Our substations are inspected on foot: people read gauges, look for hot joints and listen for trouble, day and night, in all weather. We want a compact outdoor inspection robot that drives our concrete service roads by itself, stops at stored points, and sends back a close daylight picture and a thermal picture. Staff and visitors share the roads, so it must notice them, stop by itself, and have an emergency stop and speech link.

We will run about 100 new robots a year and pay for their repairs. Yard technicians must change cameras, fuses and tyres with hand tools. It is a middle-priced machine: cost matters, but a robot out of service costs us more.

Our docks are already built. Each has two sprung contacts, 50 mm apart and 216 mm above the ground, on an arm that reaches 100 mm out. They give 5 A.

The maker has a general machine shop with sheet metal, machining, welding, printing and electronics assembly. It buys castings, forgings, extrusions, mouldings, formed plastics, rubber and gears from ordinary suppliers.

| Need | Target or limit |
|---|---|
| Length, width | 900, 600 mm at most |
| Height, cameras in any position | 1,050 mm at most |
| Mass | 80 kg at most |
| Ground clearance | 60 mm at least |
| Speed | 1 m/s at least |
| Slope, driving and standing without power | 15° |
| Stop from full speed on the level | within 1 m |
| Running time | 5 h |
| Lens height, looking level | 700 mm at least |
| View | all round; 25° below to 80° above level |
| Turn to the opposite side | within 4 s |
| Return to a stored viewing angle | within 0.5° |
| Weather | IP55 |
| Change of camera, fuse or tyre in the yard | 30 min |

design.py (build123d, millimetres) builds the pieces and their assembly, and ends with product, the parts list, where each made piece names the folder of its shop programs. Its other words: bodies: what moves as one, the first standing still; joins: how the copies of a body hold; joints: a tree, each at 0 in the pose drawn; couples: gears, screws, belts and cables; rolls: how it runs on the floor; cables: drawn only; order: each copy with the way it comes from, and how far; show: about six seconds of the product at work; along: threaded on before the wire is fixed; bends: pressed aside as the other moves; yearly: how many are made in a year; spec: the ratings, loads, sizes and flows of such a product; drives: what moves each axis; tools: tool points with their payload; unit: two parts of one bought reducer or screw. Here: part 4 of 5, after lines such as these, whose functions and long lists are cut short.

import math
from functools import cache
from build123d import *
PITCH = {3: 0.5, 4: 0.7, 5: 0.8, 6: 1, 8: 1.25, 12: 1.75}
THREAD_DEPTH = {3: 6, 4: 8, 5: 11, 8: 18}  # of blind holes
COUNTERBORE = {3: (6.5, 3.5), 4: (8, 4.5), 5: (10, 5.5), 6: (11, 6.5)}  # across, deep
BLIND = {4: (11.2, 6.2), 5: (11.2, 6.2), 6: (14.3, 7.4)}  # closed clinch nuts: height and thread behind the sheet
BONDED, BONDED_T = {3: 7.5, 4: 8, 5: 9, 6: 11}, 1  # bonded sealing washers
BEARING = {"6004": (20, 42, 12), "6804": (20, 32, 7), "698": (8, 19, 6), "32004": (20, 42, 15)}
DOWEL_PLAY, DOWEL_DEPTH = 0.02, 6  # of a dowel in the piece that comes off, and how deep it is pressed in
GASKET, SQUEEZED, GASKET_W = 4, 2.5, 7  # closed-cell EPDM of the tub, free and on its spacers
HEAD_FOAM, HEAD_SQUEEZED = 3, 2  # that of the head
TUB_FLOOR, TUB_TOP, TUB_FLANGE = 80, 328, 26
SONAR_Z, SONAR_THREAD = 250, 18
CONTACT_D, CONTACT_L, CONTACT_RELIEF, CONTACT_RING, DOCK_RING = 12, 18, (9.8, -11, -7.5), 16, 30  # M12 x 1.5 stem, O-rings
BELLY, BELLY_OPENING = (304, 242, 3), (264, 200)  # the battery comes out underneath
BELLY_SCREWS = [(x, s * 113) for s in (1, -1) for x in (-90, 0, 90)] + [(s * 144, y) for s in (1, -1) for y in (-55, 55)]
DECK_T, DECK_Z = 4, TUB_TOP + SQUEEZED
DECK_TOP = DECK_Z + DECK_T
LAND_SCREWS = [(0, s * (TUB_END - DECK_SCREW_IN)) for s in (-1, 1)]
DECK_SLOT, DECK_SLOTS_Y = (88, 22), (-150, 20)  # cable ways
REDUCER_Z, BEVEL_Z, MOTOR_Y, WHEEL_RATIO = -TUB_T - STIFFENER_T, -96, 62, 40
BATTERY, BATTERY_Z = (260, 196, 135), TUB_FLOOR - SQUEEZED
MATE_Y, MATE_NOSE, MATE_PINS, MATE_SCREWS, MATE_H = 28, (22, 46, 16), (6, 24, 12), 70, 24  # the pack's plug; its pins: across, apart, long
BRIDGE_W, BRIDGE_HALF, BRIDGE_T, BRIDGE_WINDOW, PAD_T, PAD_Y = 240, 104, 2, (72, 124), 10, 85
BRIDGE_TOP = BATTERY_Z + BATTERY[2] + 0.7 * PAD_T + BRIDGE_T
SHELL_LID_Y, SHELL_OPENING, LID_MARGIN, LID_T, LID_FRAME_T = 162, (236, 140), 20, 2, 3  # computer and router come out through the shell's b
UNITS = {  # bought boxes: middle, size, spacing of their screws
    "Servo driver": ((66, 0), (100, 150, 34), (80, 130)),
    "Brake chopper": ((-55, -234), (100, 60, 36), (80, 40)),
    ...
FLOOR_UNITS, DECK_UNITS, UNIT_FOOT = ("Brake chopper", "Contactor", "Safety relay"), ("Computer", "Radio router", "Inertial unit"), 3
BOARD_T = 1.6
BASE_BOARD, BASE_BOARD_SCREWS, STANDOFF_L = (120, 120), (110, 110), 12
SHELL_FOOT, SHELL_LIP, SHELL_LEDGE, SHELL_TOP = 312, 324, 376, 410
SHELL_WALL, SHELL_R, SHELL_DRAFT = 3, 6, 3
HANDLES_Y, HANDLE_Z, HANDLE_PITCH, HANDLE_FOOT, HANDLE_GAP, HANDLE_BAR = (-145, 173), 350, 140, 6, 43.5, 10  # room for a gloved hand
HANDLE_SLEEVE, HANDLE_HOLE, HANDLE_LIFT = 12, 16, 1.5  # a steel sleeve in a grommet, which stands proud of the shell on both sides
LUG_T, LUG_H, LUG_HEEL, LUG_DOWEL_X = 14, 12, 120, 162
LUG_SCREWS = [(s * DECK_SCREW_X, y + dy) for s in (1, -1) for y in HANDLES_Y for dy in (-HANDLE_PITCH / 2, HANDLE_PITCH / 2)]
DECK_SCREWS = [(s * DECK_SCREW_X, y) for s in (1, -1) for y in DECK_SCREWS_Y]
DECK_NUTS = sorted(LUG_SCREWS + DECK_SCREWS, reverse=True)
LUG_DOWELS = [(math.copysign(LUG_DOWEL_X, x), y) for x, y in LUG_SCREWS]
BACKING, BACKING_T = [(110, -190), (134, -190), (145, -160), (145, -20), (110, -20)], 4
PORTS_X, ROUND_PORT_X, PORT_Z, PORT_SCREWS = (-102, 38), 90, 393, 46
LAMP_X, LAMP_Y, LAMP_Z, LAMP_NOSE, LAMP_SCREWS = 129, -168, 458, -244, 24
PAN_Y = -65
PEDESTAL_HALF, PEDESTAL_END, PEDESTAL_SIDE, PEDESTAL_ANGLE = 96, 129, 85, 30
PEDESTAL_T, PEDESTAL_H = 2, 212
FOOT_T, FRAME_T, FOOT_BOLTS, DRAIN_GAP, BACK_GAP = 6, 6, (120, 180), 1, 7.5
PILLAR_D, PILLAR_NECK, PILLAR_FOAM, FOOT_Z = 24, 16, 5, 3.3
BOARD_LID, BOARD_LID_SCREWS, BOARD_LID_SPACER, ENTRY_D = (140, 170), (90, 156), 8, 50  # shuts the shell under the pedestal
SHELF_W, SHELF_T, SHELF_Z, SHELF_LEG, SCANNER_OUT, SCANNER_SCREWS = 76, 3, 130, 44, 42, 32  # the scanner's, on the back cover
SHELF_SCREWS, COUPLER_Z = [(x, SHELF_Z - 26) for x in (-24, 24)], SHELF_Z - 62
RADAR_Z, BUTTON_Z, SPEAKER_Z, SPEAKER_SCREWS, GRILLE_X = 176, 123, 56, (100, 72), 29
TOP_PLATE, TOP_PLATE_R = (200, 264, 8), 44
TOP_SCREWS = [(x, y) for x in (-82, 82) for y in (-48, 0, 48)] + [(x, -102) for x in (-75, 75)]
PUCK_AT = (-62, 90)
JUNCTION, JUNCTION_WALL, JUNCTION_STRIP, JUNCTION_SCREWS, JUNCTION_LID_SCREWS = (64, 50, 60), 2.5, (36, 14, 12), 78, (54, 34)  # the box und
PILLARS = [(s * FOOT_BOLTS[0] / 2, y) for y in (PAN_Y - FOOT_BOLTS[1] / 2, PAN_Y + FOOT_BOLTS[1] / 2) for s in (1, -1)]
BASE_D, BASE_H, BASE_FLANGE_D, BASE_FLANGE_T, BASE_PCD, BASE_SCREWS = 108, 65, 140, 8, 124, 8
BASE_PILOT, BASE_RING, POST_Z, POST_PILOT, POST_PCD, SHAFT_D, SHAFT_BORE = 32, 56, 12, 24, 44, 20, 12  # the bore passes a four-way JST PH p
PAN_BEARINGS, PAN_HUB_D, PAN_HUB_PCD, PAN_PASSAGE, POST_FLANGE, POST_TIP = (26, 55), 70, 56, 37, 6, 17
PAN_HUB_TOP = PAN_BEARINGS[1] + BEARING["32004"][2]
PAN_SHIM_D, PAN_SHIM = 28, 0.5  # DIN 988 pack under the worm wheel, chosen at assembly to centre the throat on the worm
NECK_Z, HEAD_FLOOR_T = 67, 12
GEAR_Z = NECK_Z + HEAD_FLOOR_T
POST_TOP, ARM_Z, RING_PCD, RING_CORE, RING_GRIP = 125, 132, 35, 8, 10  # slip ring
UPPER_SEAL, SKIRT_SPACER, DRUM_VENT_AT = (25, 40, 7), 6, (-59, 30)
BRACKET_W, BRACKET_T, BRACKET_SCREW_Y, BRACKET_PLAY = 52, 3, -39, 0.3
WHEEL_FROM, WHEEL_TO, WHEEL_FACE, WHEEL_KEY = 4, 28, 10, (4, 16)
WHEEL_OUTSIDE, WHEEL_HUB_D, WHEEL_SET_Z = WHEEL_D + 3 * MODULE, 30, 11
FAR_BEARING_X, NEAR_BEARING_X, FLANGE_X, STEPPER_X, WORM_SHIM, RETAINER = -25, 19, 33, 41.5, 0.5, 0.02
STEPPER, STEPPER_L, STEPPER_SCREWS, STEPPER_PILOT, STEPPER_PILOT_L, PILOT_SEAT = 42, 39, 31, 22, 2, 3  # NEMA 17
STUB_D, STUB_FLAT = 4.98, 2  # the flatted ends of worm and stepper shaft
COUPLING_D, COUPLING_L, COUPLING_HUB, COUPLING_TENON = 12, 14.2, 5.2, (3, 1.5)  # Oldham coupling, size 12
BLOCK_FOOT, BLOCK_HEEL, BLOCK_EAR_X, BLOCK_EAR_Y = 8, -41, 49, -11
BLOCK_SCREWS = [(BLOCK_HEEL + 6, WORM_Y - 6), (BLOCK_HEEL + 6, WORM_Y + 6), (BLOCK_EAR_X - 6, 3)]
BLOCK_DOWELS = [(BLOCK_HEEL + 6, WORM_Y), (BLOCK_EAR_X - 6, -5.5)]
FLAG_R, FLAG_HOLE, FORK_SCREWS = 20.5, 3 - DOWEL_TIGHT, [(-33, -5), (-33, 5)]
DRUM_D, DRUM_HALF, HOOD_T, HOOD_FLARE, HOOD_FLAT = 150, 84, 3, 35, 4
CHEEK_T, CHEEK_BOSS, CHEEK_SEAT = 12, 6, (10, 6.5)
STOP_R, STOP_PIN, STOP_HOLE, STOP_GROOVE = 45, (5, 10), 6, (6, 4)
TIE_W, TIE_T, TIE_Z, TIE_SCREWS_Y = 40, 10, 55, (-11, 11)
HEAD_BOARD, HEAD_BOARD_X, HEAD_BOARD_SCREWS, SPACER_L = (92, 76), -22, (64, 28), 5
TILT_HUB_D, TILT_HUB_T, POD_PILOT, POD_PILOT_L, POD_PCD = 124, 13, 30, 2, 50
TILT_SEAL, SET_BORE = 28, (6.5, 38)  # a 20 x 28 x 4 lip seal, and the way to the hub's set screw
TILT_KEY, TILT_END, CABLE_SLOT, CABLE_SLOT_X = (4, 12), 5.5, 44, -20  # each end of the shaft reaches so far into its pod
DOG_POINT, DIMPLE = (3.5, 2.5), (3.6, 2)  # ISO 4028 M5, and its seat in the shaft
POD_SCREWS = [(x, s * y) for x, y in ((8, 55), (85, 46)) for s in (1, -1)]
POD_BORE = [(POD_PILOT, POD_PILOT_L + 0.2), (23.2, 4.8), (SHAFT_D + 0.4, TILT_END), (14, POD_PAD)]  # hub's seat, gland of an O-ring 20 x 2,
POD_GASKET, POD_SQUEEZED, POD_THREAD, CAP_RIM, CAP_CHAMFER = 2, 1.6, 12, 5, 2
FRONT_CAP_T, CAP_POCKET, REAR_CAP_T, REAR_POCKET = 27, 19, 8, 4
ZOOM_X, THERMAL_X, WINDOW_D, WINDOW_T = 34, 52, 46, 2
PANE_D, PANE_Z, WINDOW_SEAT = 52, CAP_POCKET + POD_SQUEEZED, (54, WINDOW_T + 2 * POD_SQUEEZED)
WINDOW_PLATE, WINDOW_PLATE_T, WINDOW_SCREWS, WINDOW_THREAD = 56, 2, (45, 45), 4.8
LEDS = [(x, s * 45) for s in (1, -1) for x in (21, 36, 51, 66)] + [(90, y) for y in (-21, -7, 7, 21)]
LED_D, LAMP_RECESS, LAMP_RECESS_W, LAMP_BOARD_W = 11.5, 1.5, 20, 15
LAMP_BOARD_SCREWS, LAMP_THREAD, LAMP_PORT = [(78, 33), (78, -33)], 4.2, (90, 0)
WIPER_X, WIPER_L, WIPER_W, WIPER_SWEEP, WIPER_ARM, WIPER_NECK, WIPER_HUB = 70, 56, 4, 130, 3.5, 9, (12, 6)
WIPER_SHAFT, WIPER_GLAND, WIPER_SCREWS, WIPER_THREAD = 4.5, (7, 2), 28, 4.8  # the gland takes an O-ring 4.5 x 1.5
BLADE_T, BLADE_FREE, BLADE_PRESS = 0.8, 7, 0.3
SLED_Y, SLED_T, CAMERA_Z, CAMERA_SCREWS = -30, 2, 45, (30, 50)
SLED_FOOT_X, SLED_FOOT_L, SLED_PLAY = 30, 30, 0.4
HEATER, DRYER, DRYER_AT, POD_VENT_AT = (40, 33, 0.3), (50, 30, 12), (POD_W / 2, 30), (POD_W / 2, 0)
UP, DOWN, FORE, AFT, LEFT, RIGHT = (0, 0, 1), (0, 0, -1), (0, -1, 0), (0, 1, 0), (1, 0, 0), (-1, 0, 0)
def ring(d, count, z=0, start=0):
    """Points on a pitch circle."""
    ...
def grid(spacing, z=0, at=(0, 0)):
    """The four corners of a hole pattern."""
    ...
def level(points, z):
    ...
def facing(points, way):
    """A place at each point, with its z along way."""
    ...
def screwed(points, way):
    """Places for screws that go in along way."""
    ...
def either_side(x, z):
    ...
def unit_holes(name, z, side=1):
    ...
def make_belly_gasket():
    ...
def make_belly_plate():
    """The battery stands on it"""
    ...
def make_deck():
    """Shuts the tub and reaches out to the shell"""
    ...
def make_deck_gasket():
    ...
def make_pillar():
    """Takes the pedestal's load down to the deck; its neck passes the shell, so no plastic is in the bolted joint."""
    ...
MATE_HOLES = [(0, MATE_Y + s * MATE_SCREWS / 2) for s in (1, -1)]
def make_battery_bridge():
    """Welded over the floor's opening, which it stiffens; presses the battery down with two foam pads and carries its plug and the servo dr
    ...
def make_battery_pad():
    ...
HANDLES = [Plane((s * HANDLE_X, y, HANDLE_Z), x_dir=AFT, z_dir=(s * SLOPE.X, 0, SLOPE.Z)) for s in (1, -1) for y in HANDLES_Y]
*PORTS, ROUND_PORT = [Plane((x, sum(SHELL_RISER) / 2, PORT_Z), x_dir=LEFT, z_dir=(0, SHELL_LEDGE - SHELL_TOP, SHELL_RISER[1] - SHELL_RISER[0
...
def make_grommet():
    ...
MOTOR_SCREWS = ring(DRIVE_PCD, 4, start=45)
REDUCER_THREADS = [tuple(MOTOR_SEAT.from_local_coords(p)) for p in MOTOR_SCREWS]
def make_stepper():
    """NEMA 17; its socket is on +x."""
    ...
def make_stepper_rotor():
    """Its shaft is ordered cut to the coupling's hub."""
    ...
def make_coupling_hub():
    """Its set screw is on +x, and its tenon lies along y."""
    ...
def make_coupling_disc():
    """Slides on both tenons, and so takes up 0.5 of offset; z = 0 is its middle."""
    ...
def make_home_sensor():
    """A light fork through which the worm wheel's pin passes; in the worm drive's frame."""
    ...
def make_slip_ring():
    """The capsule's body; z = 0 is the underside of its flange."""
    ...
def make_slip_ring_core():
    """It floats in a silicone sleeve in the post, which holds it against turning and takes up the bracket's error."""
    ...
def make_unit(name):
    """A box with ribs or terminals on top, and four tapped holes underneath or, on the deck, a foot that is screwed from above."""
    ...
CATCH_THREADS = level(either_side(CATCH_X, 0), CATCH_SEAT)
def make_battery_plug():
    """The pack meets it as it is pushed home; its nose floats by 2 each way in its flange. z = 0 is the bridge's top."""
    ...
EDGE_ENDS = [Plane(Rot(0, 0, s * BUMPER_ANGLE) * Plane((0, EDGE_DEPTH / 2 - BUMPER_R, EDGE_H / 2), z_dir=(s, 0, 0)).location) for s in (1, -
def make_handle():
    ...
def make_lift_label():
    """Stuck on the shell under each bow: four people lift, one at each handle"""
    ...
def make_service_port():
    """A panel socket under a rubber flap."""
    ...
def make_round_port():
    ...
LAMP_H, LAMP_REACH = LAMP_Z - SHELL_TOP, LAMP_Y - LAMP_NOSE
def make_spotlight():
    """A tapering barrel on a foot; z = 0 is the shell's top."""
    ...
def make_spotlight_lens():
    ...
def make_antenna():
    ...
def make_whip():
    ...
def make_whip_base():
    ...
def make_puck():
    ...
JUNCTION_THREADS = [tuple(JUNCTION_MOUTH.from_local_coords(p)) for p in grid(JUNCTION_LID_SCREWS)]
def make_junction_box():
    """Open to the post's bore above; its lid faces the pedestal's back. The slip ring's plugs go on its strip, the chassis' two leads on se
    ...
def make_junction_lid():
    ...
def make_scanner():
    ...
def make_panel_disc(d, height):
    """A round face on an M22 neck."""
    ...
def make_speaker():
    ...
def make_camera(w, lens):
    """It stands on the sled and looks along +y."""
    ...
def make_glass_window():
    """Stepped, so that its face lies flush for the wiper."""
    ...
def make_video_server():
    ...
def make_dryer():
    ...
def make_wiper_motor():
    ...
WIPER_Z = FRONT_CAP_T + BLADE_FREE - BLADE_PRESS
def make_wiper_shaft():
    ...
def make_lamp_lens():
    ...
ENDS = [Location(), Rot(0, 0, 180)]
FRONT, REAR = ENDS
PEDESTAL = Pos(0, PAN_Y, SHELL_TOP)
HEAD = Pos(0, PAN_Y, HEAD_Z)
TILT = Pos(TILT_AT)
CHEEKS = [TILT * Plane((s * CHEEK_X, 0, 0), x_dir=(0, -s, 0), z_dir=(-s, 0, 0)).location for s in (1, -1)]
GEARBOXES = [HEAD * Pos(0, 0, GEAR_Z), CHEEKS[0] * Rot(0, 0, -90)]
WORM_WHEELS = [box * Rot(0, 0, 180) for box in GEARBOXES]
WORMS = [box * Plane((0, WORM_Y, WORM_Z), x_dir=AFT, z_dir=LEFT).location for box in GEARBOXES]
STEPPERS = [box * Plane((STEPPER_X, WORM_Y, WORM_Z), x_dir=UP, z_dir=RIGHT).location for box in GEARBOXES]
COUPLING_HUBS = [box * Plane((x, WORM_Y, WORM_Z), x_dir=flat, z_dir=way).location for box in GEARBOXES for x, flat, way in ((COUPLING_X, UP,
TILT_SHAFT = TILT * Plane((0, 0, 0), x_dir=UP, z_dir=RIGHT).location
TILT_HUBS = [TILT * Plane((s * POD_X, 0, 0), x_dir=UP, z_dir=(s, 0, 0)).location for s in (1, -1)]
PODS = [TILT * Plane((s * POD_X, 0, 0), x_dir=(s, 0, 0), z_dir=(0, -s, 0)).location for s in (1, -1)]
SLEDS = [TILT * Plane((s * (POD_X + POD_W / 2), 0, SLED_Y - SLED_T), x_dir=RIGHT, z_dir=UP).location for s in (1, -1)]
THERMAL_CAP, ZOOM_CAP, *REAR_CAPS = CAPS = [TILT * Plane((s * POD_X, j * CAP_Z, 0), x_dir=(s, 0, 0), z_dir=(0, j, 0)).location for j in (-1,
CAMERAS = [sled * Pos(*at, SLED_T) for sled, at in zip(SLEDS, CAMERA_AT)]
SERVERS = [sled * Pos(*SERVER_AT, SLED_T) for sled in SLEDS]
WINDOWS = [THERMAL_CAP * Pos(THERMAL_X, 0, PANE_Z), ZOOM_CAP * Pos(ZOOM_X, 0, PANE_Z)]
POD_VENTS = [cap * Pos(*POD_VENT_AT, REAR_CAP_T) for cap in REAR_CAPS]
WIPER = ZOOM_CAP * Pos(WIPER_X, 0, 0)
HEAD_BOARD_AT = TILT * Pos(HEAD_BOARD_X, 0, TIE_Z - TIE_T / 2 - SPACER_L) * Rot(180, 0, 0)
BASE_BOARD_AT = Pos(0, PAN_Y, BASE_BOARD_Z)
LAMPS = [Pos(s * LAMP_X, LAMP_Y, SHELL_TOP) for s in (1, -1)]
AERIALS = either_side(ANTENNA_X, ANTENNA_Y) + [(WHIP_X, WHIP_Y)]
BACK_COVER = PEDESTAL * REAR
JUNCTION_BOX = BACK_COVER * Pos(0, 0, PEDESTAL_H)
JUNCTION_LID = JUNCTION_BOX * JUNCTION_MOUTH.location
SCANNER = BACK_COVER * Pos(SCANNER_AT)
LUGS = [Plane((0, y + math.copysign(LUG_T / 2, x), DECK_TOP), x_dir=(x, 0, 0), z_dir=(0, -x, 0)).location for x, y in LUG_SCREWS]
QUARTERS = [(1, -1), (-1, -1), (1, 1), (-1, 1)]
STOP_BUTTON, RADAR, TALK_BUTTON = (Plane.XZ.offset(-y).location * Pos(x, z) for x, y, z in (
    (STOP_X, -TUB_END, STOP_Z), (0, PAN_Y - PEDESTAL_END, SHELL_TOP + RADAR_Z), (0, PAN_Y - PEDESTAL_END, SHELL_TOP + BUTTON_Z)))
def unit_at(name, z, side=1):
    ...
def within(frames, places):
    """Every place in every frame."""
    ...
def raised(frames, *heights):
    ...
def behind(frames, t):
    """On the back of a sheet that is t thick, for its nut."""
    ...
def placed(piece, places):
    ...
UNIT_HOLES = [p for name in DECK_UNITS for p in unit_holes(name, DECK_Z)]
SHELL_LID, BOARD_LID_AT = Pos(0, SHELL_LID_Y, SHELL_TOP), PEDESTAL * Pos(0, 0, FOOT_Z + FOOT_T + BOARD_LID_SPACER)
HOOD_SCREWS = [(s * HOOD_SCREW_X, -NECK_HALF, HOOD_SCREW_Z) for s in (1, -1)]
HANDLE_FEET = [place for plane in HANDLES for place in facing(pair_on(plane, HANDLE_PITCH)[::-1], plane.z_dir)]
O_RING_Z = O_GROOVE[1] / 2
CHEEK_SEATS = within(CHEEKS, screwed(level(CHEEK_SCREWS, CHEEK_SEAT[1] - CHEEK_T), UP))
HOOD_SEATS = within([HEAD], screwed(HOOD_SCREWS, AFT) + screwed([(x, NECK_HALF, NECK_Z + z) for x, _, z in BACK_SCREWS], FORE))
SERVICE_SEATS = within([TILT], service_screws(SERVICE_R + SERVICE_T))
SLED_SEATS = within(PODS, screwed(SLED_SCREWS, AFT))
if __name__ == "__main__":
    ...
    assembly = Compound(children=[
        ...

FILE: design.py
        Pos(0, 0, BATTERY_Z - BELLY[2]) * make_belly_plate(),  # Belly plate-1
        Pos(0, 0, BATTERY_Z + (SQUEEZED - GASKET) / 2) * make_belly_gasket(),  # Belly gasket-1
        *placed(make_ring(9, 5.3, SQUEEZED), facing(level(BELLY_SCREWS, BATTERY_Z), UP)),  # Belly spacer
        *placed(make_button_screw(5, 14), screwed(level(BELLY_SCREWS, BATTERY_Z - BELLY[2]), UP)),  # Belly screw
        *placed(make_battery_pad(), [Pos(0, y, BRIDGE_TOP - BRIDGE_T - PAD_T) for y in (-PAD_Y, PAD_Y)]),  # Battery pad
        Location() * make_battery_bridge(),  # Battery bridge-1
        *placed(make_clinch_nut(4), facing(level(MATE_HOLES, BRIDGE_TOP - BRIDGE_T), DOWN)),  # Plug nut
        Pos(0, MATE_Y, BRIDGE_TOP) * make_battery_plug(),  # Battery plug-1
        *placed(make_button_screw(4, 8), screwed(level(MATE_HOLES, BRIDGE_TOP + UNIT_FOOT), DOWN)),  # Plug screw
        *placed(make_unit("Servo driver"), [unit_at("Servo driver", BRIDGE_TOP, side) for side in (1, -1)]),  # Servo driver
        *placed(make_button_screw(4, 10), screwed([p for side in (1, -1) for p in unit_holes("Servo driver", BRIDGE_TOP - BRIDGE_T, side)], UP)),  # Driver screw
        Pos(0, 0, TUB_TOP + (SQUEEZED - GASKET) / 2) * make_deck_gasket(),  # Deck gasket-1
        *placed(make_ring(9, 5.3, SQUEEZED), facing(level(DECK_NUTS + LAND_SCREWS, TUB_TOP), UP)),  # Deck spacer
        Pos(0, 0, DECK_Z) * make_deck(),  # Deck-1
        Location() * make_deck_seal(),  # Deck seal-1
        *placed(make_button_screw(5, 12), screwed(level(DECK_SCREWS + LAND_SCREWS, DECK_TOP), DOWN)),  # Deck screw
        *placed(make_dowel(3, 8), facing(level(LUG_DOWELS, DECK_Z), UP)),  # Lug dowel
        *placed(make_handle_lug(), LUGS),  # Handle lug
        *placed(make_cap_screw(5, 25), screwed(level(LUG_SCREWS, DECK_TOP + LUG_H), DOWN)),  # Lug screw
        *placed(make_grommet(), [Pos(0, y, DECK_Z) for y in DECK_SLOTS_Y]),  # Grommet
        *placed(make_pillar(), facing(level(PILLARS, DECK_TOP), UP)),  # Pillar
        *placed(make_button_screw(8, 16), screwed(level(PILLARS, DECK_Z), UP)),  # Pillar screw
        unit_at("Computer", DECK_TOP) * make_unit("Computer"),  # Computer-1
        unit_at("Radio router", DECK_TOP) * make_unit("Radio router"),  # Radio router-1
        unit_at("Inertial unit", DECK_TOP) * make_unit("Inertial unit"),  # Inertial unit-1
        *placed(make_clinch_nut(4), facing(UNIT_HOLES, DOWN)),  # Unit nut
        *placed(make_button_screw(4, 10), screwed(level(UNIT_HOLES, DECK_TOP + UNIT_FOOT), DOWN)),  # Unit screw
        *placed(make_ring(4.2, 3, STANDOFF_L), facing(grid(BASE_BOARD_SCREWS, DECK_Z, (0, PAN_Y)), UP)),  # Standoff
        BASE_BOARD_AT * make_base_board(),  # Base board-1
        *placed(make_button_screw(3, 8), within([BASE_BOARD_AT], screwed(grid(BASE_BOARD_SCREWS, BOARD_T), DOWN))),  # Base board screw
        Location() * make_shell(),  # Shell-1
        PEDESTAL * make_coaming(),  # Coaming-1
        SHELL_LID * Pos(0, 0, -SHELL_WALL - LID_FRAME_T) * make_lid_frame(),  # Lid frame-1
        *placed(make_blind_nut(4), within([SHELL_LID], facing(level(LID_SCREWS, -SHELL_WALL - LID_FRAME_T), DOWN))),  # Lid nut
        SHELL_LID * Pos(0, 0, (SQUEEZED - GASKET) / 2) * make_lid_gasket(),  # Lid gasket-1
        *placed(make_ring(8, 4.3, SQUEEZED), within([SHELL_LID], facing(LID_SCREWS, UP))),  # Lid spacer
        SHELL_LID * Pos(0, 0, SQUEEZED) * make_shell_lid(),  # Shell lid-1
        *placed(make_button_screw(4, 16), within([SHELL_LID], screwed(level(LID_SCREWS, SQUEEZED + LID_T), DOWN))),  # Lid screw
        *placed(make_lift_label(), [plane.location for plane in HANDLES]),  # Lift label
        *placed(make_handle(), raised([plane.location for plane in HANDLES], HANDLE_LIFT)),  # Handle
        *placed(make_handle_grommet(), HANDLE_FEET),  # Handle seal
        *placed(make_ring(HANDLE_SLEEVE, 5.3, SHELL_WALL + 2 * HANDLE_LIFT), raised(HANDLE_FEET, -SHELL_WALL - HANDLE_LIFT)),  # Handle sleeve
        *placed(make_cap_screw(5, 20), raised(HANDLE_FEET, HANDLE_LIFT + HANDLE_FOOT)),  # Handle screw
        *placed(make_service_port(), [plane.location for plane in PORTS]),  # Service port
        *placed(make_button_screw(3, 12), [place for plane in PORTS for place in facing(pair_on(plane, PORT_SCREWS, 3), plane.z_dir)]),  # Port screw
        *placed(make_insert_nut(3), [place for plane in PORTS for place in facing(pair_on(plane, PORT_SCREWS, -SHELL_WALL), -plane.z_dir)]),  # Port nut
        ROUND_PORT.location * make_round_port(),  # Round port-1
        behind([ROUND_PORT.location], SHELL_WALL)[0] * make_nut(12, 17, 4),  # Round port nut-1
        *placed(make_spotlight(), LAMPS),  # Spotlight
        *placed(make_spotlight_lens(), within(LAMPS, facing([(0, 4 - LAMP_REACH, LAMP_H)], FORE))),  # Spotlight lens
        *placed(make_lamp_backing(), [Pos(0, 0, SHELL_TOP - SHELL_WALL - BACKING_T), Pos(0, 0, SHELL_TOP - SHELL_WALL) * Rot(0, 180, 0)]),  # Lamp backing
        *placed(make_button_screw(5, 14), screwed(level(LAMP_FEET, SHELL_TOP - SHELL_WALL - BACKING_T), UP)),  # Lamp screw
        *placed(make_antenna(), [Pos(*p, SHELL_TOP) for p in AERIALS[:2]]),  # Antenna
        Pos(*AERIALS[2], SHELL_TOP) * make_whip(),  # Whip-1
        Pos(*AERIALS[2], SHELL_TOP) * make_whip_base(),  # Whip base-1
        BACK_COVER * make_scanner_shelf(),  # Scanner shelf-1
        *placed(make_clinch_nut(4), within([BACK_COVER], facing(on_cover(SHELF_SCREWS, -PEDESTAL_T), AFT))),  # Shelf nut
        *placed(make_button_screw(4, 8), within([BACK_COVER], screwed(on_cover(SHELF_SCREWS, SHELF_T), AFT))),  # Shelf screw
        SCANNER * make_scanner(),  # Scanner-1
        *placed(make_button_screw(4, 10), within([SCANNER], screwed(level(either_side(SCANNER_SCREWS / 2, 0), -SHELF_T), UP))),  # Scanner screw
        *placed(make_ring(PILLAR_NECK + 10, PILLAR_NECK, PILLAR_FOAM), facing(level(PILLARS, SHELL_TOP + (FOOT_Z - PILLAR_FOAM) / 2), UP)),  # Pillar washer
        *placed(make_button_screw(8, 16), screwed(level(PILLARS, SHELL_TOP + FOOT_Z + FOOT_T), DOWN)),  # Top bolt
        PEDESTAL * Pos(0, 0, FOOT_Z) * make_pedestal_foot(),  # Pedestal foot-1
        BOARD_LID_AT * make_board_lid(),  # Board lid-1
        BOARD_LID_AT * make_cable_entry(),  # Cable entry-1
        *placed(make_ring(8, 4.3, BOARD_LID_SPACER), within([BOARD_LID_AT], facing(grid(BOARD_LID_SCREWS), DOWN))),  # Board lid spacer
        *placed(make_button_screw(4, 16), within([BOARD_LID_AT], screwed(grid(BOARD_LID_SCREWS, LID_T), DOWN))),  # Board lid screw
        *placed(make_pedestal_side(), within([PEDESTAL], ENDS)),  # Pedestal side
        PEDESTAL * Pos(0, 0, PEDESTAL_H - FRAME_T) * make_pedestal_frame(),  # Pedestal frame-1
        *placed(make_clinch_nut(4), within([PEDESTAL], [place for q in QUARTERS for place in facing(cover_screws(*q, 2 * PEDESTAL_T), bevel_way(*q))])),  # Cover nut
        PEDESTAL * make_pedestal_front(),  # Pedestal front-1
        BACK_COVER * make_pedestal_back(),  # Pedestal back-1
        *placed(make_button_screw(4, 8), within([PEDESTAL], [place for q in QUARTERS for place in screwed(cover_screws(*q), bevel_way(*q))])),  # Cover screw
        RADAR * make_panel_disc(48, 16),  # Radar-1
        TALK_BUTTON * make_panel_disc(34, 4),  # Talk button-1
        PEDESTAL * Plane((0, PEDESTAL_T - PEDESTAL_END, SPEAKER_Z), x_dir=LEFT, z_dir=AFT).location * make_speaker(),  # Speaker-1

        *placed(make_button_screw(4, 8), within([PEDESTAL], screwed([(x, -PEDESTAL_END, SPEAKER_Z + z) for x, z in SPEAKER_HOLES], AFT))),  # Speaker screw
        PEDESTAL * Pos(0, 0, PEDESTAL_H) * make_top_plate(),  # Top plate-1
        *placed(make_button_screw(5, 16), within([HEAD], screwed(level(TOP_SCREWS, 0), DOWN))),  # Top plate screw
        HEAD * Pos(PUCK_AT) * make_puck(),  # Satellite antenna-1
        JUNCTION_BOX * make_junction_box(),  # Junction box-1
        *placed(make_button_screw(4, 10), within([JUNCTION_BOX], screwed(level(JUNCTION_HOLES, -UNIT_FOOT), UP))),  # Junction screw
        JUNCTION_LID * make_junction_lid(),  # Junction lid-1
        *placed(make_button_screw(3, 8), within([JUNCTION_LID], screwed(grid(JUNCTION_LID_SCREWS, JUNCTION_WALL), DOWN))),  # Junction lid screw
        HEAD * Pos(0, 0, O_RING_Z) * make_o_ring(BASE_RING, 2),  # Base O-ring-1
        HEAD * make_head_base(),  # Head base-1
        *placed(make_cap_screw(6, 16), within([HEAD], screwed(ring(BASE_PCD, BASE_SCREWS, BASE_FLANGE_T), DOWN))),  # Head screw
        HEAD * REAR * make_pan_post(),  # Pan post-1
        *placed(make_cap_screw(5, 16), within([HEAD], screwed(ring(POST_PCD, 4, POST_Z + POST_FLANGE), DOWN))),  # Post screw
        HEAD * Pos(0, 0, BASE_H - 8) * make_lip_seal(PAN_HUB_D, 85, 8),  # Pan seal-1
        HEAD * make_pan_hub(),  # Pan hub-1
        *placed(make_taper_ring(cup=True), raised([HEAD], PAN_BEARINGS[0]) + behind([HEAD], -PAN_HUB_TOP)),  # Pan bearing cup
        *placed(make_taper_ring(cup=False), raised([HEAD], PAN_BEARINGS[0]) + behind([HEAD], -PAN_HUB_TOP)),  # Pan bearing cone
        HEAD * Pos(0, 0, NECK_Z) * make_head_floor(),  # Head floor-1
        HEAD * facing(level([DRUM_VENT_AT], NECK_Z), DOWN)[0] * make_vent(),  # Drum vent-1
        *placed(make_skirt_gasket(), [HEAD * Plane((0, s * FLOOR_HALF, NECK_Z + HEAD_FLOOR_T / 2), x_dir=LEFT, z_dir=(0, s, 0)).location for s in (-1, 1)]),  # Skirt gasket
        *placed(make_ring(SKIRT_SPACER, 4.3, HEAD_SQUEEZED), within(raised([HEAD], NECK_Z), facing(BACK_SCREWS, AFT))),  # Skirt spacer
        HEAD * Pos(0, 0, GEAR_Z - UPPER_SEAT[1]) * make_lip_seal(*UPPER_SEAL),  # Upper pan seal-1
        *placed(make_dowel(4, 2 * DOWEL_DEPTH), within(CHEEKS, facing(level(CHEEK_DOWELS, DOWEL_DEPTH), DOWN))),  # Cheek dowel
        *placed(make_cap_screw(5, 12), within([HEAD], screwed(ring(PAN_HUB_PCD, 4, GEAR_Z - COUNTERBORE[5][1], 45), DOWN))),  # Pan hub screw
        HEAD * Pos(0, 0, PAN_HUB_TOP) * make_pan_spacer(),  # Pan spacer-1
        GEARBOXES[0] * Pos(0, 0, WHEEL_FROM - PAN_SHIM) * make_ring(PAN_SHIM_D, SHAFT_D, PAN_SHIM),  # Pan shim-1
        HEAD * Pos(0, 0, POST_NUT_Z) * make_lock_nut(),  # Lock nut-1
        *placed(make_worm_wheel(), WORM_WHEELS),  # Worm wheel
        *placed(make_key(WHEEL_KEY), raised(WORM_WHEELS, WHEEL_KEY_Z)),  # Wheel key
        *placed(make_set_screw(4, 5), within(WORM_WHEELS, facing([(0, SHAFT_D / 2 + 4.99, WHEEL_SET_Z)], AFT))),  # Wheel set screw
        *placed(make_ring(3, 0, 16), within(WORM_WHEELS, [Pos(FLAG_R, 0, 10)])),  # Home flag
        *placed(make_home_sensor(), GEARBOXES),  # Home sensor
        *placed(make_cap_screw(3, 8), within(GEARBOXES, screwed(level(FORK_SCREWS, 3), DOWN))),  # Sensor screw
        *placed(make_worm_block(), GEARBOXES),  # Worm block
        *placed(make_cap_screw(4, 14), within(GEARBOXES, screwed(level(BLOCK_SCREWS, BLOCK_FOOT), DOWN))),  # Worm block screw
        *placed(make_dowel(3, 16), within(GEARBOXES, facing(level(BLOCK_DOWELS, -DOWEL_DEPTH), UP))),  # Block dowel
        *placed(make_worm(), WORMS),  # Worm
        *placed(make_outer_ring("698"), raised(WORMS, FAR_BEARING_X)),  # Far bearing outer
        *placed(make_inner_ring("698"), raised(WORMS, FAR_BEARING_X)),  # Far bearing inner
        *placed(make_outer_ring("698"), raised(WORMS, NEAR_BEARING_X)),  # Near bearing outer
        *placed(make_inner_ring("698"), raised(WORMS, NEAR_BEARING_X)),  # Near bearing inner
        *placed(make_worm_spacer(), raised(WORMS, STUB_X)),  # Worm spacer
        *placed(make_ring(STEPPER_PILOT - 0.1, 16, WORM_SHIM), raised(WORMS, PILOT_X - WORM_SHIM)),  # Worm shim
        *placed(make_coupling_hub(), COUPLING_HUBS),  # Coupling hub
        *placed(make_coupling_disc(), raised(WORMS, COUPLING_X + COUPLING_L / 2)),  # Coupling disc
        *placed(make_set_screw(3, 4), within(COUPLING_HUBS, facing([(STUB_FLAT + 4, 0, COUPLING_HUB / 2)], LEFT))),  # Worm set screw
        *placed(make_stepper(), STEPPERS),  # Stepper
        *placed(make_stepper_rotor(), STEPPERS),  # Stepper rotor
        *placed(make_cap_screw(3, 12), within(GEARBOXES, screwed(STEPPER_HOLES, LEFT))),  # Stepper screw
        GEARBOXES[0] * make_ring_bracket(),  # Ring bracket-1
        *placed(make_clinch_nut(4), within([HEAD], facing([(x, BRACKET_Y + BRACKET_T, z) for x, _, z in HOOD_SCREWS], AFT))),  # Bracket nut
        *placed(make_cap_screw(4, 10), within(GEARBOXES[:1], screwed(level(BRACKET_SCREWS, BRACKET_T), DOWN))),  # Bracket screw
        HEAD * Pos(0, 0, ARM_Z) * make_slip_ring(),  # Slip ring-1
        HEAD * Pos(0, 0, POST_TOP - RING_GRIP) * make_slip_ring_core(),  # Slip ring core-1
        *placed(make_cap_screw(3, 6), within([HEAD], screwed(ring(RING_PCD, 3, ARM_Z + 2.5, 90), DOWN))),  # Slip ring screw
        HEAD * Pos(0, 0, POST_TOP) * make_bung(RING_CORE - 0.3, POST_TIP - 1, RING_GRIP),  # Core sleeve-1
        *placed(make_cheek(), CHEEKS),  # Cheek
        *placed(make_bonded_washer(5), CHEEK_SEATS),  # Cheek screw seal
        *placed(make_cap_screw(5, 16), raised(CHEEK_SEATS, BONDED_T)),  # Cheek screw
        CHEEKS[0] * Pos(0, STOP_R, STOP_HOLE - 0.5 - STOP_PIN[1] - CHEEK_T) * make_ring(STOP_PIN[0], 0, STOP_PIN[1]),  # Stop pin-1
        *placed(make_outer_ring("6804"), raised(CHEEKS, -BEARING["6804"][2])),  # Tilt bearing outer
        *placed(make_inner_ring("6804"), raised(CHEEKS, -BEARING["6804"][2])),  # Tilt bearing inner
        *placed(make_lip_seal(SHAFT_D, TILT_SEAL, 4), behind(CHEEKS, CHEEK_T - 4)),  # Tilt seal
        TILT_SHAFT * make_tilt_shaft(),  # Tilt shaft-1
        TILT_SHAFT * make_slot_liner(),  # Slot liner-1
        CHEEKS[0] * make_tilt_spacer(),  # Tilt spacer-1
        TILT * Pos(0, 0, TIE_Z) * make_tie_bar(),  # Tie bar-1
        HEAD_BOARD_AT * make_head_board(),  # Head board-1
        *placed(make_ring(6, 3.2, SPACER_L), within([HEAD_BOARD_AT], facing(grid(HEAD_BOARD_SCREWS), DOWN))),  # Board spacer
        *placed(make_cap_screw(3, 12), within([HEAD_BOARD_AT], screwed(grid(HEAD_BOARD_SCREWS, BOARD_T), DOWN))),  # Head board screw
        *placed(make_hood_gasket(), raised(CHEEKS, (HEAD_SQUEEZED - HEAD_FOAM) / 2 - CHEEK_BOSS)),  # Hood gasket
        TILT * make_hood(),  # Hood-1
        *placed(make_bonded_washer(4), HOOD_SEATS),  # Hood screw seal
        *placed(make_button_screw(4, 12), raised(HOOD_SEATS, BONDED_T)),  # Hood screw
        TILT * make_service_gasket(),  # Service gasket-1
        *placed(make_ring(SPACER_HOLE - 0.5, 3.2, HEAD_SQUEEZED - 0.05), within([TILT], service_screws(DRUM_D / 2))),  # Service spacer
        TILT * make_service_cover(),  # Service cover-1
        *placed(make_bonded_washer(3), SERVICE_SEATS),  # Service screw seal
        *placed(make_button_screw(3, 8), raised(SERVICE_SEATS, BONDED_T)),  # Service screw
        *placed(make_key(TILT_KEY), raised([TILT_SHAFT], -TILT_KEY_Z, TILT_KEY_Z)),  # Tilt key
        *placed(make_tilt_hub(), TILT_HUBS),  # Tilt hub
        *placed(make_dog_screw(5, 12), within(TILT_HUBS, facing([(0, DIMPLE[1] - SHAFT_D / 2 - 12, -TILT_HUB_T / 2)], FORE))),  # Hub set screw
        *placed(make_bung(4.5, POD_BORE[-1][0] - 0.4, 10), raised(TILT_HUBS, TILT_END)),  # Shaft bung
        *placed(make_cap_screw(5, 14), within(TILT_HUBS, screwed(ring(POD_PCD, 4, COUNTERBORE[5][1] - TILT_HUB_T, 45), UP))),  # Pod screw
        *placed(make_pod_body(), PODS),  # Pod body
        *placed(make_o_ring(SHAFT_D, 2), raised(TILT_HUBS, (POD_BORE[0][1] + POD_BORE[1][1]) / 2)),  # Shaft O-ring
        *placed(make_pod_gasket(), raised(CAPS, -(POD_GASKET + POD_SQUEEZED) / 2)),  # Pod gasket
        THERMAL_CAP * make_thermal_cap(),  # Thermal cap-1
        ZOOM_CAP * make_zoom_cap(),  # Zoom cap-1
        *placed(make_rear_cap(), REAR_CAPS),  # Rear cap
        *placed(make_vent(), POD_VENTS),  # Pod vent
        *placed(make_nut(12, 17, 4), behind(POD_VENTS, REAR_CAP_T - REAR_POCKET)),  # Pod vent nut
        *placed(make_dryer(), [cap * Pos(DRYER_AT[0], s * DRYER_AT[1], REAR_POCKET) for cap, s in zip(REAR_CAPS, (-1, 1))]),  # Desiccant
        *placed(make_cap_screw(3, 35), within(CAPS[:2], screwed(level(POD_SCREWS, FRONT_CAP_T - COUNTERBORE[3][1]), DOWN))),  # Front cap screw
        *placed(make_cap_screw(3, 12), within(REAR_CAPS, screwed(level(POD_SCREWS, REAR_CAP_T - COUNTERBORE[3][1]), DOWN))),  # Rear cap screw
        *placed(make_window_gasket(), raised(WINDOWS, -POD_GASKET, WINDOW_T)),  # Window gasket
        WINDOWS[0] * make_ring(PANE_D, 0, WINDOW_T),  # Germanium window-1
        WINDOWS[1] * make_glass_window(),  # Glass window-1
        *placed(make_window_plate(), raised(WINDOWS, -POD_SQUEEZED - WINDOW_PLATE_T)),  # Window plate
        *placed(make_cap_screw(3, 6), within(WINDOWS, screwed(grid(WINDOW_SCREWS, -POD_SQUEEZED - WINDOW_PLATE_T), UP))),  # Window screw
        *placed(make_ring(*HEATER), raised(WINDOWS, -HEATER[2])),  # Window heater
        *placed(make_sled(), SLEDS),  # Sled
        *placed(make_ring(4.2, 3, SLED_FOOT_L), [sled * place for sled, feet in zip(SLEDS, SLED_FEET) for place in facing(feet, DOWN)]),  # Sled foot
        *placed(make_bonded_washer(3), SLED_SEATS),  # Sled screw seal
        *placed(make_button_screw(3, 10), raised(SLED_SEATS, BONDED_T)),  # Sled screw
        CAMERAS[0] * make_camera(46, 36),  # Thermal camera-1
        CAMERAS[1] * make_camera(50, 38),  # Zoom camera-1
        *placed(make_video_server(), SERVERS),  # Video server
        *placed(make_button_screw(3, 6), within(CAMERAS + SERVERS, screwed(grid(CAMERA_SCREWS, -SLED_T), UP))),  # Camera screw
        ZOOM_CAP * Pos(0, 0, CAP_POCKET - BOARD_T) * make_lamp_board(),  # Lamp board-1
        *placed(make_button_screw(3, 5), within([ZOOM_CAP], screwed(level(LAMP_BOARD_SCREWS, CAP_POCKET - BOARD_T), UP))),  # Lamp board screw
        *placed(make_lamp_lens(), within([ZOOM_CAP], facing(level(LEDS, CAP_POCKET + 0.6), UP))),  # Lamp lens
        ZOOM_CAP * Pos(0, 0, FRONT_CAP_T - LAMP_RECESS) * make_lamp_cover(),  # Lamp cover-1
        WIPER * Pos(0, 0, CAP_POCKET) * make_wiper_motor(),  # Wiper motor-1
        WIPER * Pos(0, 0, CAP_POCKET) * make_wiper_shaft(),  # Wiper shaft-1
        WIPER * Pos(0, 0, CAP_POCKET + 1) * make_o_ring(4.5, 1.5),  # Wiper O-ring-1
        *placed(make_cap_screw(3, 6), within([WIPER], screwed([(0, s * WIPER_SCREWS / 2, CAP_POCKET - 2) for s in (1, -1)], UP))),  # Wiper screw
        WIPER * Pos(0, 0, WIPER_Z) * make_wiper_arm(),  # Wiper arm-1
        WIPER * Plane((-WIPER_W / 2, 0, FRONT_CAP_T - BLADE_PRESS), x_dir=UP, z_dir=RIGHT).location * make_wiper_blade(),  # Wiper blade-1
        WIPER * facing([(0, 6, WIPER_Z + 3)], AFT)[0] * make_set_screw(3, 4),  # Wiper set screw-1
    ])


# What each piece is

def made(name, material, finish, **more):
    return {name: {"folder": name.lower().replace(" ", "_"), "material": material, "finish": finish, **more}}


def bought(what, finish, material, grams, **more):
    return {"bought": what, "finish": finish, "material": material, "grams": grams, **more}


def standard(what, *names, finish="stainless steel", **more):
    return {name: {"bought": what, "finish": finish, **more} for name in names}


def threads(d, points, way, length, male=False, pitch=None):
    return [{"male": male, "d": d, "pitch": pitch or PITCH[d], "from": list(p), "to": list(Vector(p) + Vector(way) * length)} for p in points]


def neck(d, pitch, length):
    return threads(d, [(0, 0, 0)], DOWN, length, male=True, pitch=pitch)


def nut(what, d, pitch, height, grams):
    return bought(what, "nickel", "brass", grams, threads=threads(d, [(0, 0, 0)], UP, height, pitch=pitch))


def blind_nuts(d, grams, *names):
    what = f"blind self-clinching nut M{d}"
    return {name: bought(what, "stainless steel", STAINLESS, grams, threads=threads(d, [(0, 0, -0.9)], UP, BLIND[d][1] + 0.9)) for name in names}


def bonded_washers(d, *names):
    return {name: bought(f"bonded sealing washer M{d}, {BONDED[d]:g} x {BONDED_T}", "dark grey rubber", RUBBER, 0.4) for name in names}


def unit(name, what, finish, material, grams):
    return {name: bought(what, finish, material, grams, **({} if name in DECK_UNITS else {"threads": threads(4, grid(UNITS[name][2]), UP, 9)}))}


SHEET, PLATE, STAINLESS, RUBBER, FOAM = "aluminium 5052-H32", "aluminium 6061-T6", "stainless steel 303", "rubber EPDM", "foam"
BLACK, WHITE, YELLOW, BRIGHT = "#1f201e paint", "#f1f1ee paint", "#f8c008 paint", "aluminium"
MOTOR = "brushless servo motor 24 V 200 W 3000 rpm 0.64 N m, 60 mm flange, with spring brake 0.4 N m for emergency stops and 2500-line encoder"
REDUCER = "right-angle planetary reducer 40:1, 60 mm, hollow output 16"
STEPPER_NAME = "stepper motor NEMA 17, 1.8 deg, 0.45 N m, 1.5 A, short flatted shaft"
SLIP_RING = "capsule slip ring 22 mm, 14 ways of 2 A: two supplies, RS-485 and two Ethernet links"
TAPER = "tapered roller bearing 32004 X, 20 x 42 x 15"
WIPER_SERVO = "wiper servo 12 V 0.2 A, 0.3 N m"
ISOLATOR_NAME = "two-pole battery isolator switch 48 V 100 A, IP66"
WHIP = "whip antenna 433 MHz, IP67"
SPOTLIGHT = "LED spotlight 12 V 6 W, IP67"
CAMERA_THREADS = threads(3, grid(CAMERA_SCREWS), UP, 6)

PIECES = {
    **made("Tub", SHEET, BLACK), **made("Front wall", SHEET, BLACK), **made("Rear wall", SHEET, BLACK), **made("Battery bridge", SHEET, BLACK),
    **made("Hatch", SHEET, BLACK), **made("Rear hatch", SHEET, BLACK), **made("Belly plate", SHEET, BLACK), **made("Deck", SHEET, BRIGHT),
    **made("Hatch gasket", FOAM, "black rubber"), **made("Belly gasket", FOAM, "black rubber"), **made("Deck gasket", FOAM, "black rubber"),
    **made("Stiffener", PLATE, BRIGHT), **made("Pillar", PLATE, BRIGHT), **made("Battery pad", FOAM, "dark grey plastic"),
    **made("Bumper plate", SHEET, "#303130 paint"), **made("Bumper rail", SHEET, "#303130 paint"), **made("Bumper rib", SHEET, "#303130 paint"),
    **made("Contact block", "acetal (POM)", "black plastic"), **made("Charging contact", "brass C360", "nickel"),
    **made("Axle housing", PLATE, BRIGHT), **made("Axle", "alloy steel 42CrMo4", "blackened steel"), **made("Outer spacer", PLATE, BRIGHT), **made("Inner spacer", STAINLESS, "stainless steel"),
    **made("Wheel hub", "steel C45", "zinc steel"), **made("Rim", SHEET, "#74787c paint"), **made("Wheel face", PLATE, "#dde0e3 paint"),
    **made("Shell", "ASA", YELLOW), **made("Handle lug", PLATE, BRIGHT), **made("Lamp backing", SHEET, BRIGHT), **made("Scanner shelf", SHEET, BLACK),
    **made("Pedestal side", SHEET, BLACK), **made("Pedestal front", SHEET, BLACK), **made("Pedestal back", SHEET, BLACK), **made("Pedestal foot", SHEET, BLACK),
    **made("Pedestal frame", SHEET, BLACK), **made("Top plate", PLATE, BRIGHT),
    **made("Head base", PLATE, WHITE), **made("Pan hub", PLATE, BRIGHT), **made("Pan spacer", STAINLESS, "stainless steel"),
    **made("Pan post", STAINLESS, "stainless steel"), **made("Head floor", PLATE, WHITE), **made("Ring bracket", SHEET, BRIGHT),
    **made("Worm", "alloy steel 42CrMo4", "steel"), **made("Worm block", PLATE, BRIGHT),
    **made("Hood", SHEET, WHITE), **made("Hood gasket", FOAM, "#dcdcd8 plastic"), **made("Cheek", PLATE, WHITE), **made("Tie bar", PLATE, BRIGHT),
    **made("Service cover", SHEET, WHITE), **made("Service gasket", FOAM, "#dcdcd8 plastic"),
    **made("Tilt shaft", STAINLESS, "stainless steel"), **made("Tilt spacer", STAINLESS, "stainless steel"), **made("Tilt hub", PLATE, WHITE),
    **made("Pod body", "aluminium 6063-T6", WHITE), **made("Pod gasket", RUBBER, "black rubber"), **made("Rear cap", PLATE, WHITE),
    **made("Thermal cap", PLATE, WHITE), **made("Zoom cap", PLATE, WHITE), **made("Sled", SHEET, BRIGHT),
    **made("Wiper arm", PLATE, BLACK), **made("Wiper blade", RUBBER, "black rubber"),
    **made("Base board", "FR4", "green plastic"), **made("Head board", "FR4", "green plastic"), **made("Lamp board", "FR4", "white plastic"),
    **made("Gasket land", SHEET, BLACK), **made("Battery catch", SHEET, BRIGHT), **made("Board lid", SHEET, BRIGHT),
    **made("Shell lid", SHEET, YELLOW), **made("Lid frame", SHEET, BRIGHT), **made("Lid gasket", FOAM, "black rubber"),
    **made("Fuse bracket", SHEET, BLACK), **made("Scanner guard", SHEET, "#303130 paint"), **made("Worm spacer", PLATE, BRIGHT), **made("Skirt gasket", FOAM, "#dcdcd8 plastic"),
    **made("Window plate", SHEET, BRIGHT), **made("Window gasket", RUBBER, "black rubber"), **made("Lamp cover", "acrylic", "clear"),

    **standard("ISO4762 M3x6", "Slip ring screw", "Wiper screw", "Window screw"), **standard("ISO4762 M3x8", "Sensor screw"),
    **standard("ISO4762 M3x12", "Head board screw", "Stepper screw"), **standard("ISO4762 M3x12", "Rear cap screw", finish="blackened steel"),
    **standard("ISO4762 M3x35", "Front cap screw", finish="blackened steel"),
    **standard("ISO4762 M4x10", "Bracket screw"), **standard("ISO4762 M4x14", "Worm block screw"), **standard("ISO4762 M4x16", "Block screw"),
    **standard("ISO4762 M5x8", "Contact screw"), **standard("ISO4762 M5x12", "Pan hub screw", "Catch screw"), **standard("ISO4762 M5x14", "Pod screw"),
    **standard("ISO4762 M5x16", "Post screw", "Cheek screw"), **standard("ISO4762 M5x20", "Motor screw", "Handle screw"),
    **standard("ISO4762 M5x25", "Lug screw"), **standard("ISO4762 M5x30", "Reducer screw"),
    **standard("ISO4762 M6x12", "Bumper screw"), **standard("ISO4762 M6x16", "Head screw", "Guard screw"), **standard("ISO4762 M6x20", "Housing screw"), **standard("ISO4762 M8x20", "Axle screw"),
    **standard("ISO7380 M3x5", "Lamp board screw"), **standard("ISO7380 M3x6", "Camera screw"), **standard("ISO7380 M3x8", "Base board screw", "Service screw", "Junction lid screw"),
    **standard("ISO7380 M3x10", "Sled screw"), **standard("ISO7380 M3x12", "Port screw"),
    **standard("ISO7380 M4x8", "Cover screw", "Speaker screw", "Shelf screw", "Plug screw", "Holder screw", "Edge plug screw"),
    **standard("ISO7380 M4x12", "Isolator screw", "Hood screw"), **standard("ISO7380 M4x14", "Hatch screw"),
    **standard("ISO7380 M4x10", "Floor screw", "Driver screw", "Unit screw", "Scanner screw", "Junction screw", "Edge cap screw"), **standard("ISO7380 M4x16", "Lid screw", "Board lid screw"),
    **standard("ISO7380 M5x12", "Deck screw", "Bonding stud"), **standard("ISO7380 M5x14", "Belly screw", "Lamp screw"), **standard("ISO7380 M5x16", "Top plate screw"),
    **standard("ISO7380 M6x20", "Wheel bolt"), **standard("ISO7380 M8x16", "Pillar screw", "Top bolt"),
    **standard("ISO4026 M3x4", "Worm set screw", "Wiper set screw"), **standard("ISO4026 M4x5", "Wheel set screw"),
    **standard("ISO10511 M3", "Port nut"), **standard("ISO7040 M5", "Scanner nut"), **standard("ISO4032 M5", "Bonding nut"),
    **standard("STANDOFF M3x12", "Standoff"), **standard("STANDOFF M3x30", "Sled foot"),
    **standard("ISO2338 3x8", "Lug dowel"), **standard("ISO2338 3x16", "Home flag", "Block dowel"), **standard("ISO2338 4x12", "Cheek dowel"), **standard("ISO2338 5x10", "Stop pin"),
    **standard("CLINCH M4", "Cover nut", "Bracket nut", "Shelf nut", "Plug nut", "Unit nut", "Holder nut"), **standard("CLINCH M5", "Deck nut"),
    **standard("BEARING 6004", "Axle bearing outer", "Axle bearing inner", finish="steel"), **standard("BEARING 6804", "Tilt bearing outer", "Tilt bearing inner", finish="steel"),
    **standard("BEARING 698", "Far bearing outer", "Far bearing inner", "Near bearing outer", "Near bearing inner", finish="steel"),
    **standard("ORING 96x2", "Housing O-ring", finish="black rubber"), **standard("ORING 56x2", "Base O-ring", finish="black rubber"),
    **standard("ORING 30x2", "Block O-ring", finish="black rubber"), **standard("ORING 20x2", "Shaft O-ring", finish="black rubber"),
    **standard("ORING 16x2", "Contact O-ring", finish="black rubber"), **standard("ORING 4.5x1.5", "Wiper O-ring", finish="black rubber"),
    **standard("GLAND M12", "Gland", finish="black plastic"),

    **blind_nuts(4, 2, "Wall nut", "Dock nut", "Lid nut"), **blind_nuts(5, 2.4, "Belly nut"), **blind_nuts(6, 4.2, "Bumper nut"),
    **bonded_washers(3, "Service screw seal", "Sled screw seal"), **bonded_washers(4, "Floor screw seal", "Hood screw seal"),
    **bonded_washers(5, "Stud seal", "Reducer screw seal", "Cheek screw seal"), **bonded_washers(6, "Housing screw seal"),
    # Glands, and the units that sit in a wall or on the shell, come with a gasket under their flange, which is drawn as part of them
    "Pan bearing cup": bought(TAPER, "steel", "bearing steel", 35), "Pan bearing cone": bought(TAPER, "steel", "bearing steel", 62),
    "Circlip": bought("circlip DIN 472 42 x 1.75", "blackened steel", "spring steel", 6, flexible=True),
    "Axle seal": bought("lip seal 30 x 42 x 7", "black rubber", "rubber NBR", 8), "Pan seal": bought("lip seal 70 x 85 x 8", "black rubber", "rubber NBR", 25),

    "Tilt seal": bought("lip seal 20 x 28 x 4", "black rubber", "rubber NBR", 2), "Upper pan seal": bought("lip seal 25 x 40 x 7", "black rubber", "rubber NBR", 8),
    "Worm wheel": bought("throated worm wheel, module 1, 50 teeth, for a right-hand single-start worm of 14, bore 20 with keyway", "bronze", "phosphor bronze", 197,
                         threads=threads(4, [(0, SHAFT_D / 2, WHEEL_SET_Z)], AFT, (WHEEL_HUB_D - SHAFT_D) / 2)),
    "Coupling hub": bought("hub of an Oldham coupling 12 x 14.2, bore 5, 1 N m", BRIGHT, "aluminium", 1.3, threads=threads(3, [(2.5, 0, COUPLING_HUB / 2)], LEFT, COUPLING_D / 2 - 2.5)),
    "Coupling disc": bought("disc of an Oldham coupling 12 x 14.2, 1 N m", "black plastic", "acetal (POM)", 0.4),
    "Hub set screw": bought("dog-point set screw ISO 4028 M5 x 12", "stainless steel", STAINLESS, 1.4, threads=neck(5, PITCH[5], 12 - DOG_POINT[1])),
    "Scanner stud": bought("weld stud ISO 13918 PT M5 x 16", BRIGHT, SHEET, 0.9, threads=threads(5, [(0, 0, 1.5)], UP, 14.5, male=True)),
    "Hub key": bought("parallel key DIN 6885 A 6 x 6 x 20", "steel", "steel C45", 5), "Drive key": bought("parallel key DIN 6885 A 5 x 5 x 25", "steel", "steel C45", 5),
    "Wheel key": bought("parallel key DIN 6885 A 4 x 4 x 16", "steel", "steel C45", 2), "Tilt key": bought("parallel key DIN 6885 A 4 x 4 x 12", "steel", "steel C45", 1.4),
    "Axle washer": bought("heavy washer DIN 6340 8.4 x 23 x 4", "zinc steel", "steel C45", 11),
    "Lock nut": bought("self-locking bearing nut KM4, M20 x 1", "steel", "steel C45", 19, threads=threads(SHAFT_D, [(0, 0, 0)], UP, 6, pitch=1)),
    **{name: nut("lock nut M12 x 1.5", 12, 1.5, 4, 4) for name in ("Gland nut", "Pod vent nut", "Round port nut")}, "Contact nut": nut("lock nut M12 x 1.5", CONTACT_D, 1.5, 4, 4),
    "Sonar nut": nut("panel nut M18 x 1", SONAR_THREAD, 1, 4, 8), "Panel nut": nut("panel nut M22 x 1", 22, 1, 4, 7),
    "Board spacer": bought("spacer sleeve 6 x 3.2 x 5", "white plastic", "PA6", 0.1), "Worm shim": bought("shim ring DIN 988 16 x 22 x 0.5", "steel", "steel", 0.7),
    "Pan shim": bought("shim rings DIN 988 20 x 28, a pack of 0.2 to 0.6 in steps of 0.05", "steel", "steel", 1.2),
    **{name: bought("spacer sleeve 8 x 4.3 x 2.5", "stainless steel", STAINLESS, 0.7) for name in ("Hatch spacer", "Lid spacer")},
    "Service spacer": bought("spacer sleeve 5 x 3.2 x 2", "stainless steel", STAINLESS, 0.2), "Board lid spacer": bought("spacer sleeve 8 x 4.3 x 8", "stainless steel", STAINLESS, 2.3),
    "Skirt spacer": bought("spacer sleeve 6 x 4.3 x 2", "stainless steel", STAINLESS, 0.2),
    "Handle sleeve": bought("spacer sleeve 12 x 5.3 x 6", "stainless steel", STAINLESS, 4.3), "Handle seal": bought("grommet 12 x 16 for 3 mm sheet", "black rubber", RUBBER, 1),
    "Core sleeve": bought("split flanged sleeve 8 x 12 x 10", "grey rubber", "silicone", 1), "Shaft bung": bought("split cable bung for a bore of 12 and a lead of 4.5", "black rubber", RUBBER, 1.3),
    "Cable entry": bought("split cable entry grommet 50 mm for seven leads, IP65", "black rubber", RUBBER, 28),
    **{name: bought("spacer sleeve 9 x 5.3 x 2.5", "stainless steel", STAINLESS, 0.8) for name in ("Belly spacer", "Deck spacer")},
    "Pillar washer": bought("closed-cell foam washer 26 x 16 x 5", "black rubber", FOAM, 0.3), "Coaming": bought("clip-on edge profile with a 20 mm lip, 0.52 m", "black rubber", RUBBER, 40),
    "Grommet": bought("oblong grommet 88 x 22", "black rubber", RUBBER, 5),
    "Deck seal": bought("clip-on edge seal with a foam bulb for 4 mm sheet, 2 m", "black rubber", FOAM, 110), "Slot liner": bought("edge protector strip 1 mm", "black rubber", RUBBER, 1),
    **{name: bought("membrane vent M12 x 1.5, IP67", finish, "PA6", 3, threads=neck(12, 1.5, 8))
       for name, finish in (("Vent", "black plastic"), ("Drum vent", "light grey plastic"), ("Pod vent", "light grey plastic"))},
    "Handle": bought("bow handle, 140 mm, 43.5 mm clear, for 510 N, fixed from the front", "chrome", "aluminium", 95),
    "Lift label": bought("self-adhesive label 90 x 30: 69 kg, four people lift, one at each handle", "white plastic", "PET", 1.1),
    "Tyre": bought("foam-filled block-tread tyre 280 x 76 for a 200 mm rim", "#2a2a28 rubber", "rubber NR", 1350),
    "Safety edge": bought("pressure-sensitive safety edge 30 x 22 for an 8k2 loop, with M4 inserts in its end plugs", "black rubber", RUBBER, 240,
                          threads=[thread for end in EDGE_ENDS for thread in threads(4, [end.origin], -end.z_dir, 10)]),
    "Low edge": bought("pressure-sensitive safety edge 14 x 12 with 8k2 end resistor", "black rubber", RUBBER, 18),
    "Edge cap": bought("end block for a safety edge, with M4 insert", "#303130 plastic", "PA6", 13, threads=threads(4, [(0, 0, 0)], DOWN, 10)),
    "Reducer": bought(REDUCER, BRIGHT, "aluminium", 1050, threads=threads(5, level(MOTOR_SCREWS, REDUCER_Z), DOWN, 12) + threads(5, REDUCER_THREADS, FORE, 14)),
    "Reducer output": bought(REDUCER, "steel", "steel", 280), "Reducer input": bought(REDUCER, "steel", "steel", 170),
    "Wheel motor": bought(MOTOR, "black paint", "aluminium", 620), "Wheel rotor": bought(MOTOR, "steel", "steel", 280),
    "Wheel brake": bought(MOTOR, "dark grey paint", "steel", 330), "Wheel encoder": bought(MOTOR, "red plastic", "PA6", 70),
    "Stepper": bought(STEPPER_NAME, "black paint", "steel", 220, threads=threads(3, grid((STEPPER_SCREWS,) * 2), DOWN, 5)), "Stepper rotor": bought(STEPPER_NAME, "steel", "steel", 65),
    "Home sensor": bought("slotted light sensor 5 V", "black plastic", "PC", 3),
    "Slip ring": bought(SLIP_RING, "black plastic", "PBT-GF30", 22), "Slip ring core": bought(SLIP_RING, "brass", "PBT-GF30", 8),
    "Battery": bought("LiFePO4 battery pack 25.6 V 40 Ah, 60 A, with BMS protection, thermistor, 80 A fuse, coulomb counter on CAN and a sunk drawer socket", "#2b4f8f plastic", "ABS V0", 8600,
                      threads=threads(5, CATCH_THREADS, UP, THREAD_DEPTH[5])),
    "Battery plug": bought("floating drawer connector, two poles of 75 A and three signal pins", "black plastic", "PBT-GF30 V0", 85),
    **unit("Servo driver", "dual servo driver 24 V 2 x 12 A, 25 A peak, CAN, brake outputs, separate logic supply, safe speed and direction outputs", "dark grey paint", "aluminium", 480),
    **unit("Brake chopper", "braking chopper 30 V with a resistor of 3.3 ohm, 270 W peak, 100 W on a metal floor, and a thermostat contact", BRIGHT, "aluminium", 300),
    "Fuse holder": bought("finger-safe spring clip holder for one maxi and two blade fuses, 58 V", "black plastic", "PBT-GF30 V0", 110),
    "Drive fuse": bought("maxi blade fuse 60 A, 58 V", "blue plastic", "PA6", 6), "Feed fuse": bought("blade fuse 10 A, 58 V", "red plastic", "PA6", 1.4),
    "Charge fuse": bought("blade fuse 7.5 A, 58 V", "brown plastic", "PA6", 1.4),
    **unit("Contactor", "DC contactor 100 A, coil 24 V 2 W", "black plastic", "PBT-GF30 V0", 200),
    **unit("Safety relay", "configurable safety relay 24 V 4 W with muting, field switching, delayed contacts and CAN", "#d9b310 plastic", "PC V0", 260),
    **unit("Computer", "fanless computer 24 V 25 W with wide-range input, satellite receiver and audio amplifier", "grey paint", "aluminium", 850),
    **unit("Radio router", "radio router and Ethernet switch 12 V 6 W with remote-control receiver and four-way JST sockets", "light grey paint", "aluminium", 210),
    **unit("Inertial unit", "inertial sensor 5 V 0.3 W", "#c8641e paint", "aluminium", 45),
    "Sonar": bought("ultrasonic range sensor 5 V, M18, IP67", "#2c2c2a plastic", "PBT-GF30", 30, threads=neck(SONAR_THREAD, 1, 30)),
    "Stop button": bought("emergency stop switch 22 mm, two normally closed contacts 24 V 3 A, IP66", "#d8302c plastic", "PC", 45, threads=neck(22, 1, 20)),
    "Isolator": bought(ISOLATOR_NAME, "black plastic", "PA6-GF30 V0", 120), "Isolator knob": bought(ISOLATOR_NAME, "red plastic", "PA6", 15),
    "Service port": bought("Ethernet panel socket with flap, IP65", "#33291f plastic", "PA6", 14),
    "Round port": bought("round Ethernet panel socket M12 x 1.5, IP67", "#4a4640 plastic", "PA6", 8, threads=neck(12, 1.5, 14)),
    "Spotlight": bought(SPOTLIGHT, BLACK, "aluminium", 230, threads=threads(5, [(0, s * LAMP_SCREWS / 2, 0) for s in (1, -1)], UP, 10)),
    "Spotlight lens": bought(SPOTLIGHT, "#e4ecf4 plastic", "PC", 3),
    "Antenna": bought("glass-fibre antenna 5.8 GHz, IP67", "#d9dde0 plastic", "glass fibre", 90, threads=neck(12, 1.5, 12)),
    "Whip": bought(WHIP, "#3a3c3e plastic", "TPU", 22), "Whip base": bought(WHIP, "nickel", "brass", 20, threads=neck(12, 1.5, 12)),
    "Junction box": bought("flanged junction box 64 x 50 x 60 with a strip of JST PH sockets and two sealed M12 sockets, IP65", "light grey plastic", "PC V0", 90, threads=threads(3, JUNCTION_THREADS, AFT, 7)),
    "Junction lid": bought("lid with a moulded-on gasket for a junction box 64 x 60", "light grey plastic", "PC V0", 11),
    "Satellite antenna": bought("satellite antenna, M12 stud, IP67", "#23282e plastic", "ASA", 90, threads=neck(12, 1.75, TOP_PLATE[2])),
    "Scanner": bought("navigation laser scanner 12 V 4 W, IP67", "#23282e plastic", "aluminium", 260, threads=threads(4, level(either_side(SCANNER_SCREWS / 2, 0), 0), UP, 8)),
    "Scanner coupler": bought("panel coupler M12 x 1.5 with an eight-way socket on each side, IP67", "nickel", "brass", 14, threads=neck(12, 1.5, 16)),
    "Front scanner": bought("safety laser scanner 24 V 4 W with switched sets of warning and stop fields, IP67", "#23282e plastic", "aluminium", 280),
    "Brake release": bought("key switch 22 mm 24 V, IP66", "stainless steel", "stainless steel 304", 45, threads=neck(22, 1, 22)),
    "Radar": bought("obstacle radar 60 GHz, 48 mm, 120 x 120 deg, 24 V 2 W, with switched warning and stop zones, IP67", "#e6d2ac plastic", "PBT-GF30", 60, threads=neck(22, 1, 22)),
    "Talk button": bought("push button switch 22 mm 24 V", "stainless steel", "stainless steel 304", 35, threads=neck(22, 1, 22)),
    "Speaker": bought("weatherproof intercom loudspeaker 8 ohm 10 W with microphone", "#8d8a80 plastic", "ABS", 220, threads=threads(4, level(SPEAKER_HOLES, 0), UP, 9)),
    "Zoom camera": bought("30x zoom camera block 1080p 12 V 5 W", "black paint", "aluminium", 270, threads=CAMERA_THREADS),
    "Thermal camera": bought("thermal camera core 384 x 288 with 19 mm lens, 12 V 3 W", "black paint", "aluminium", 210, threads=CAMERA_THREADS),
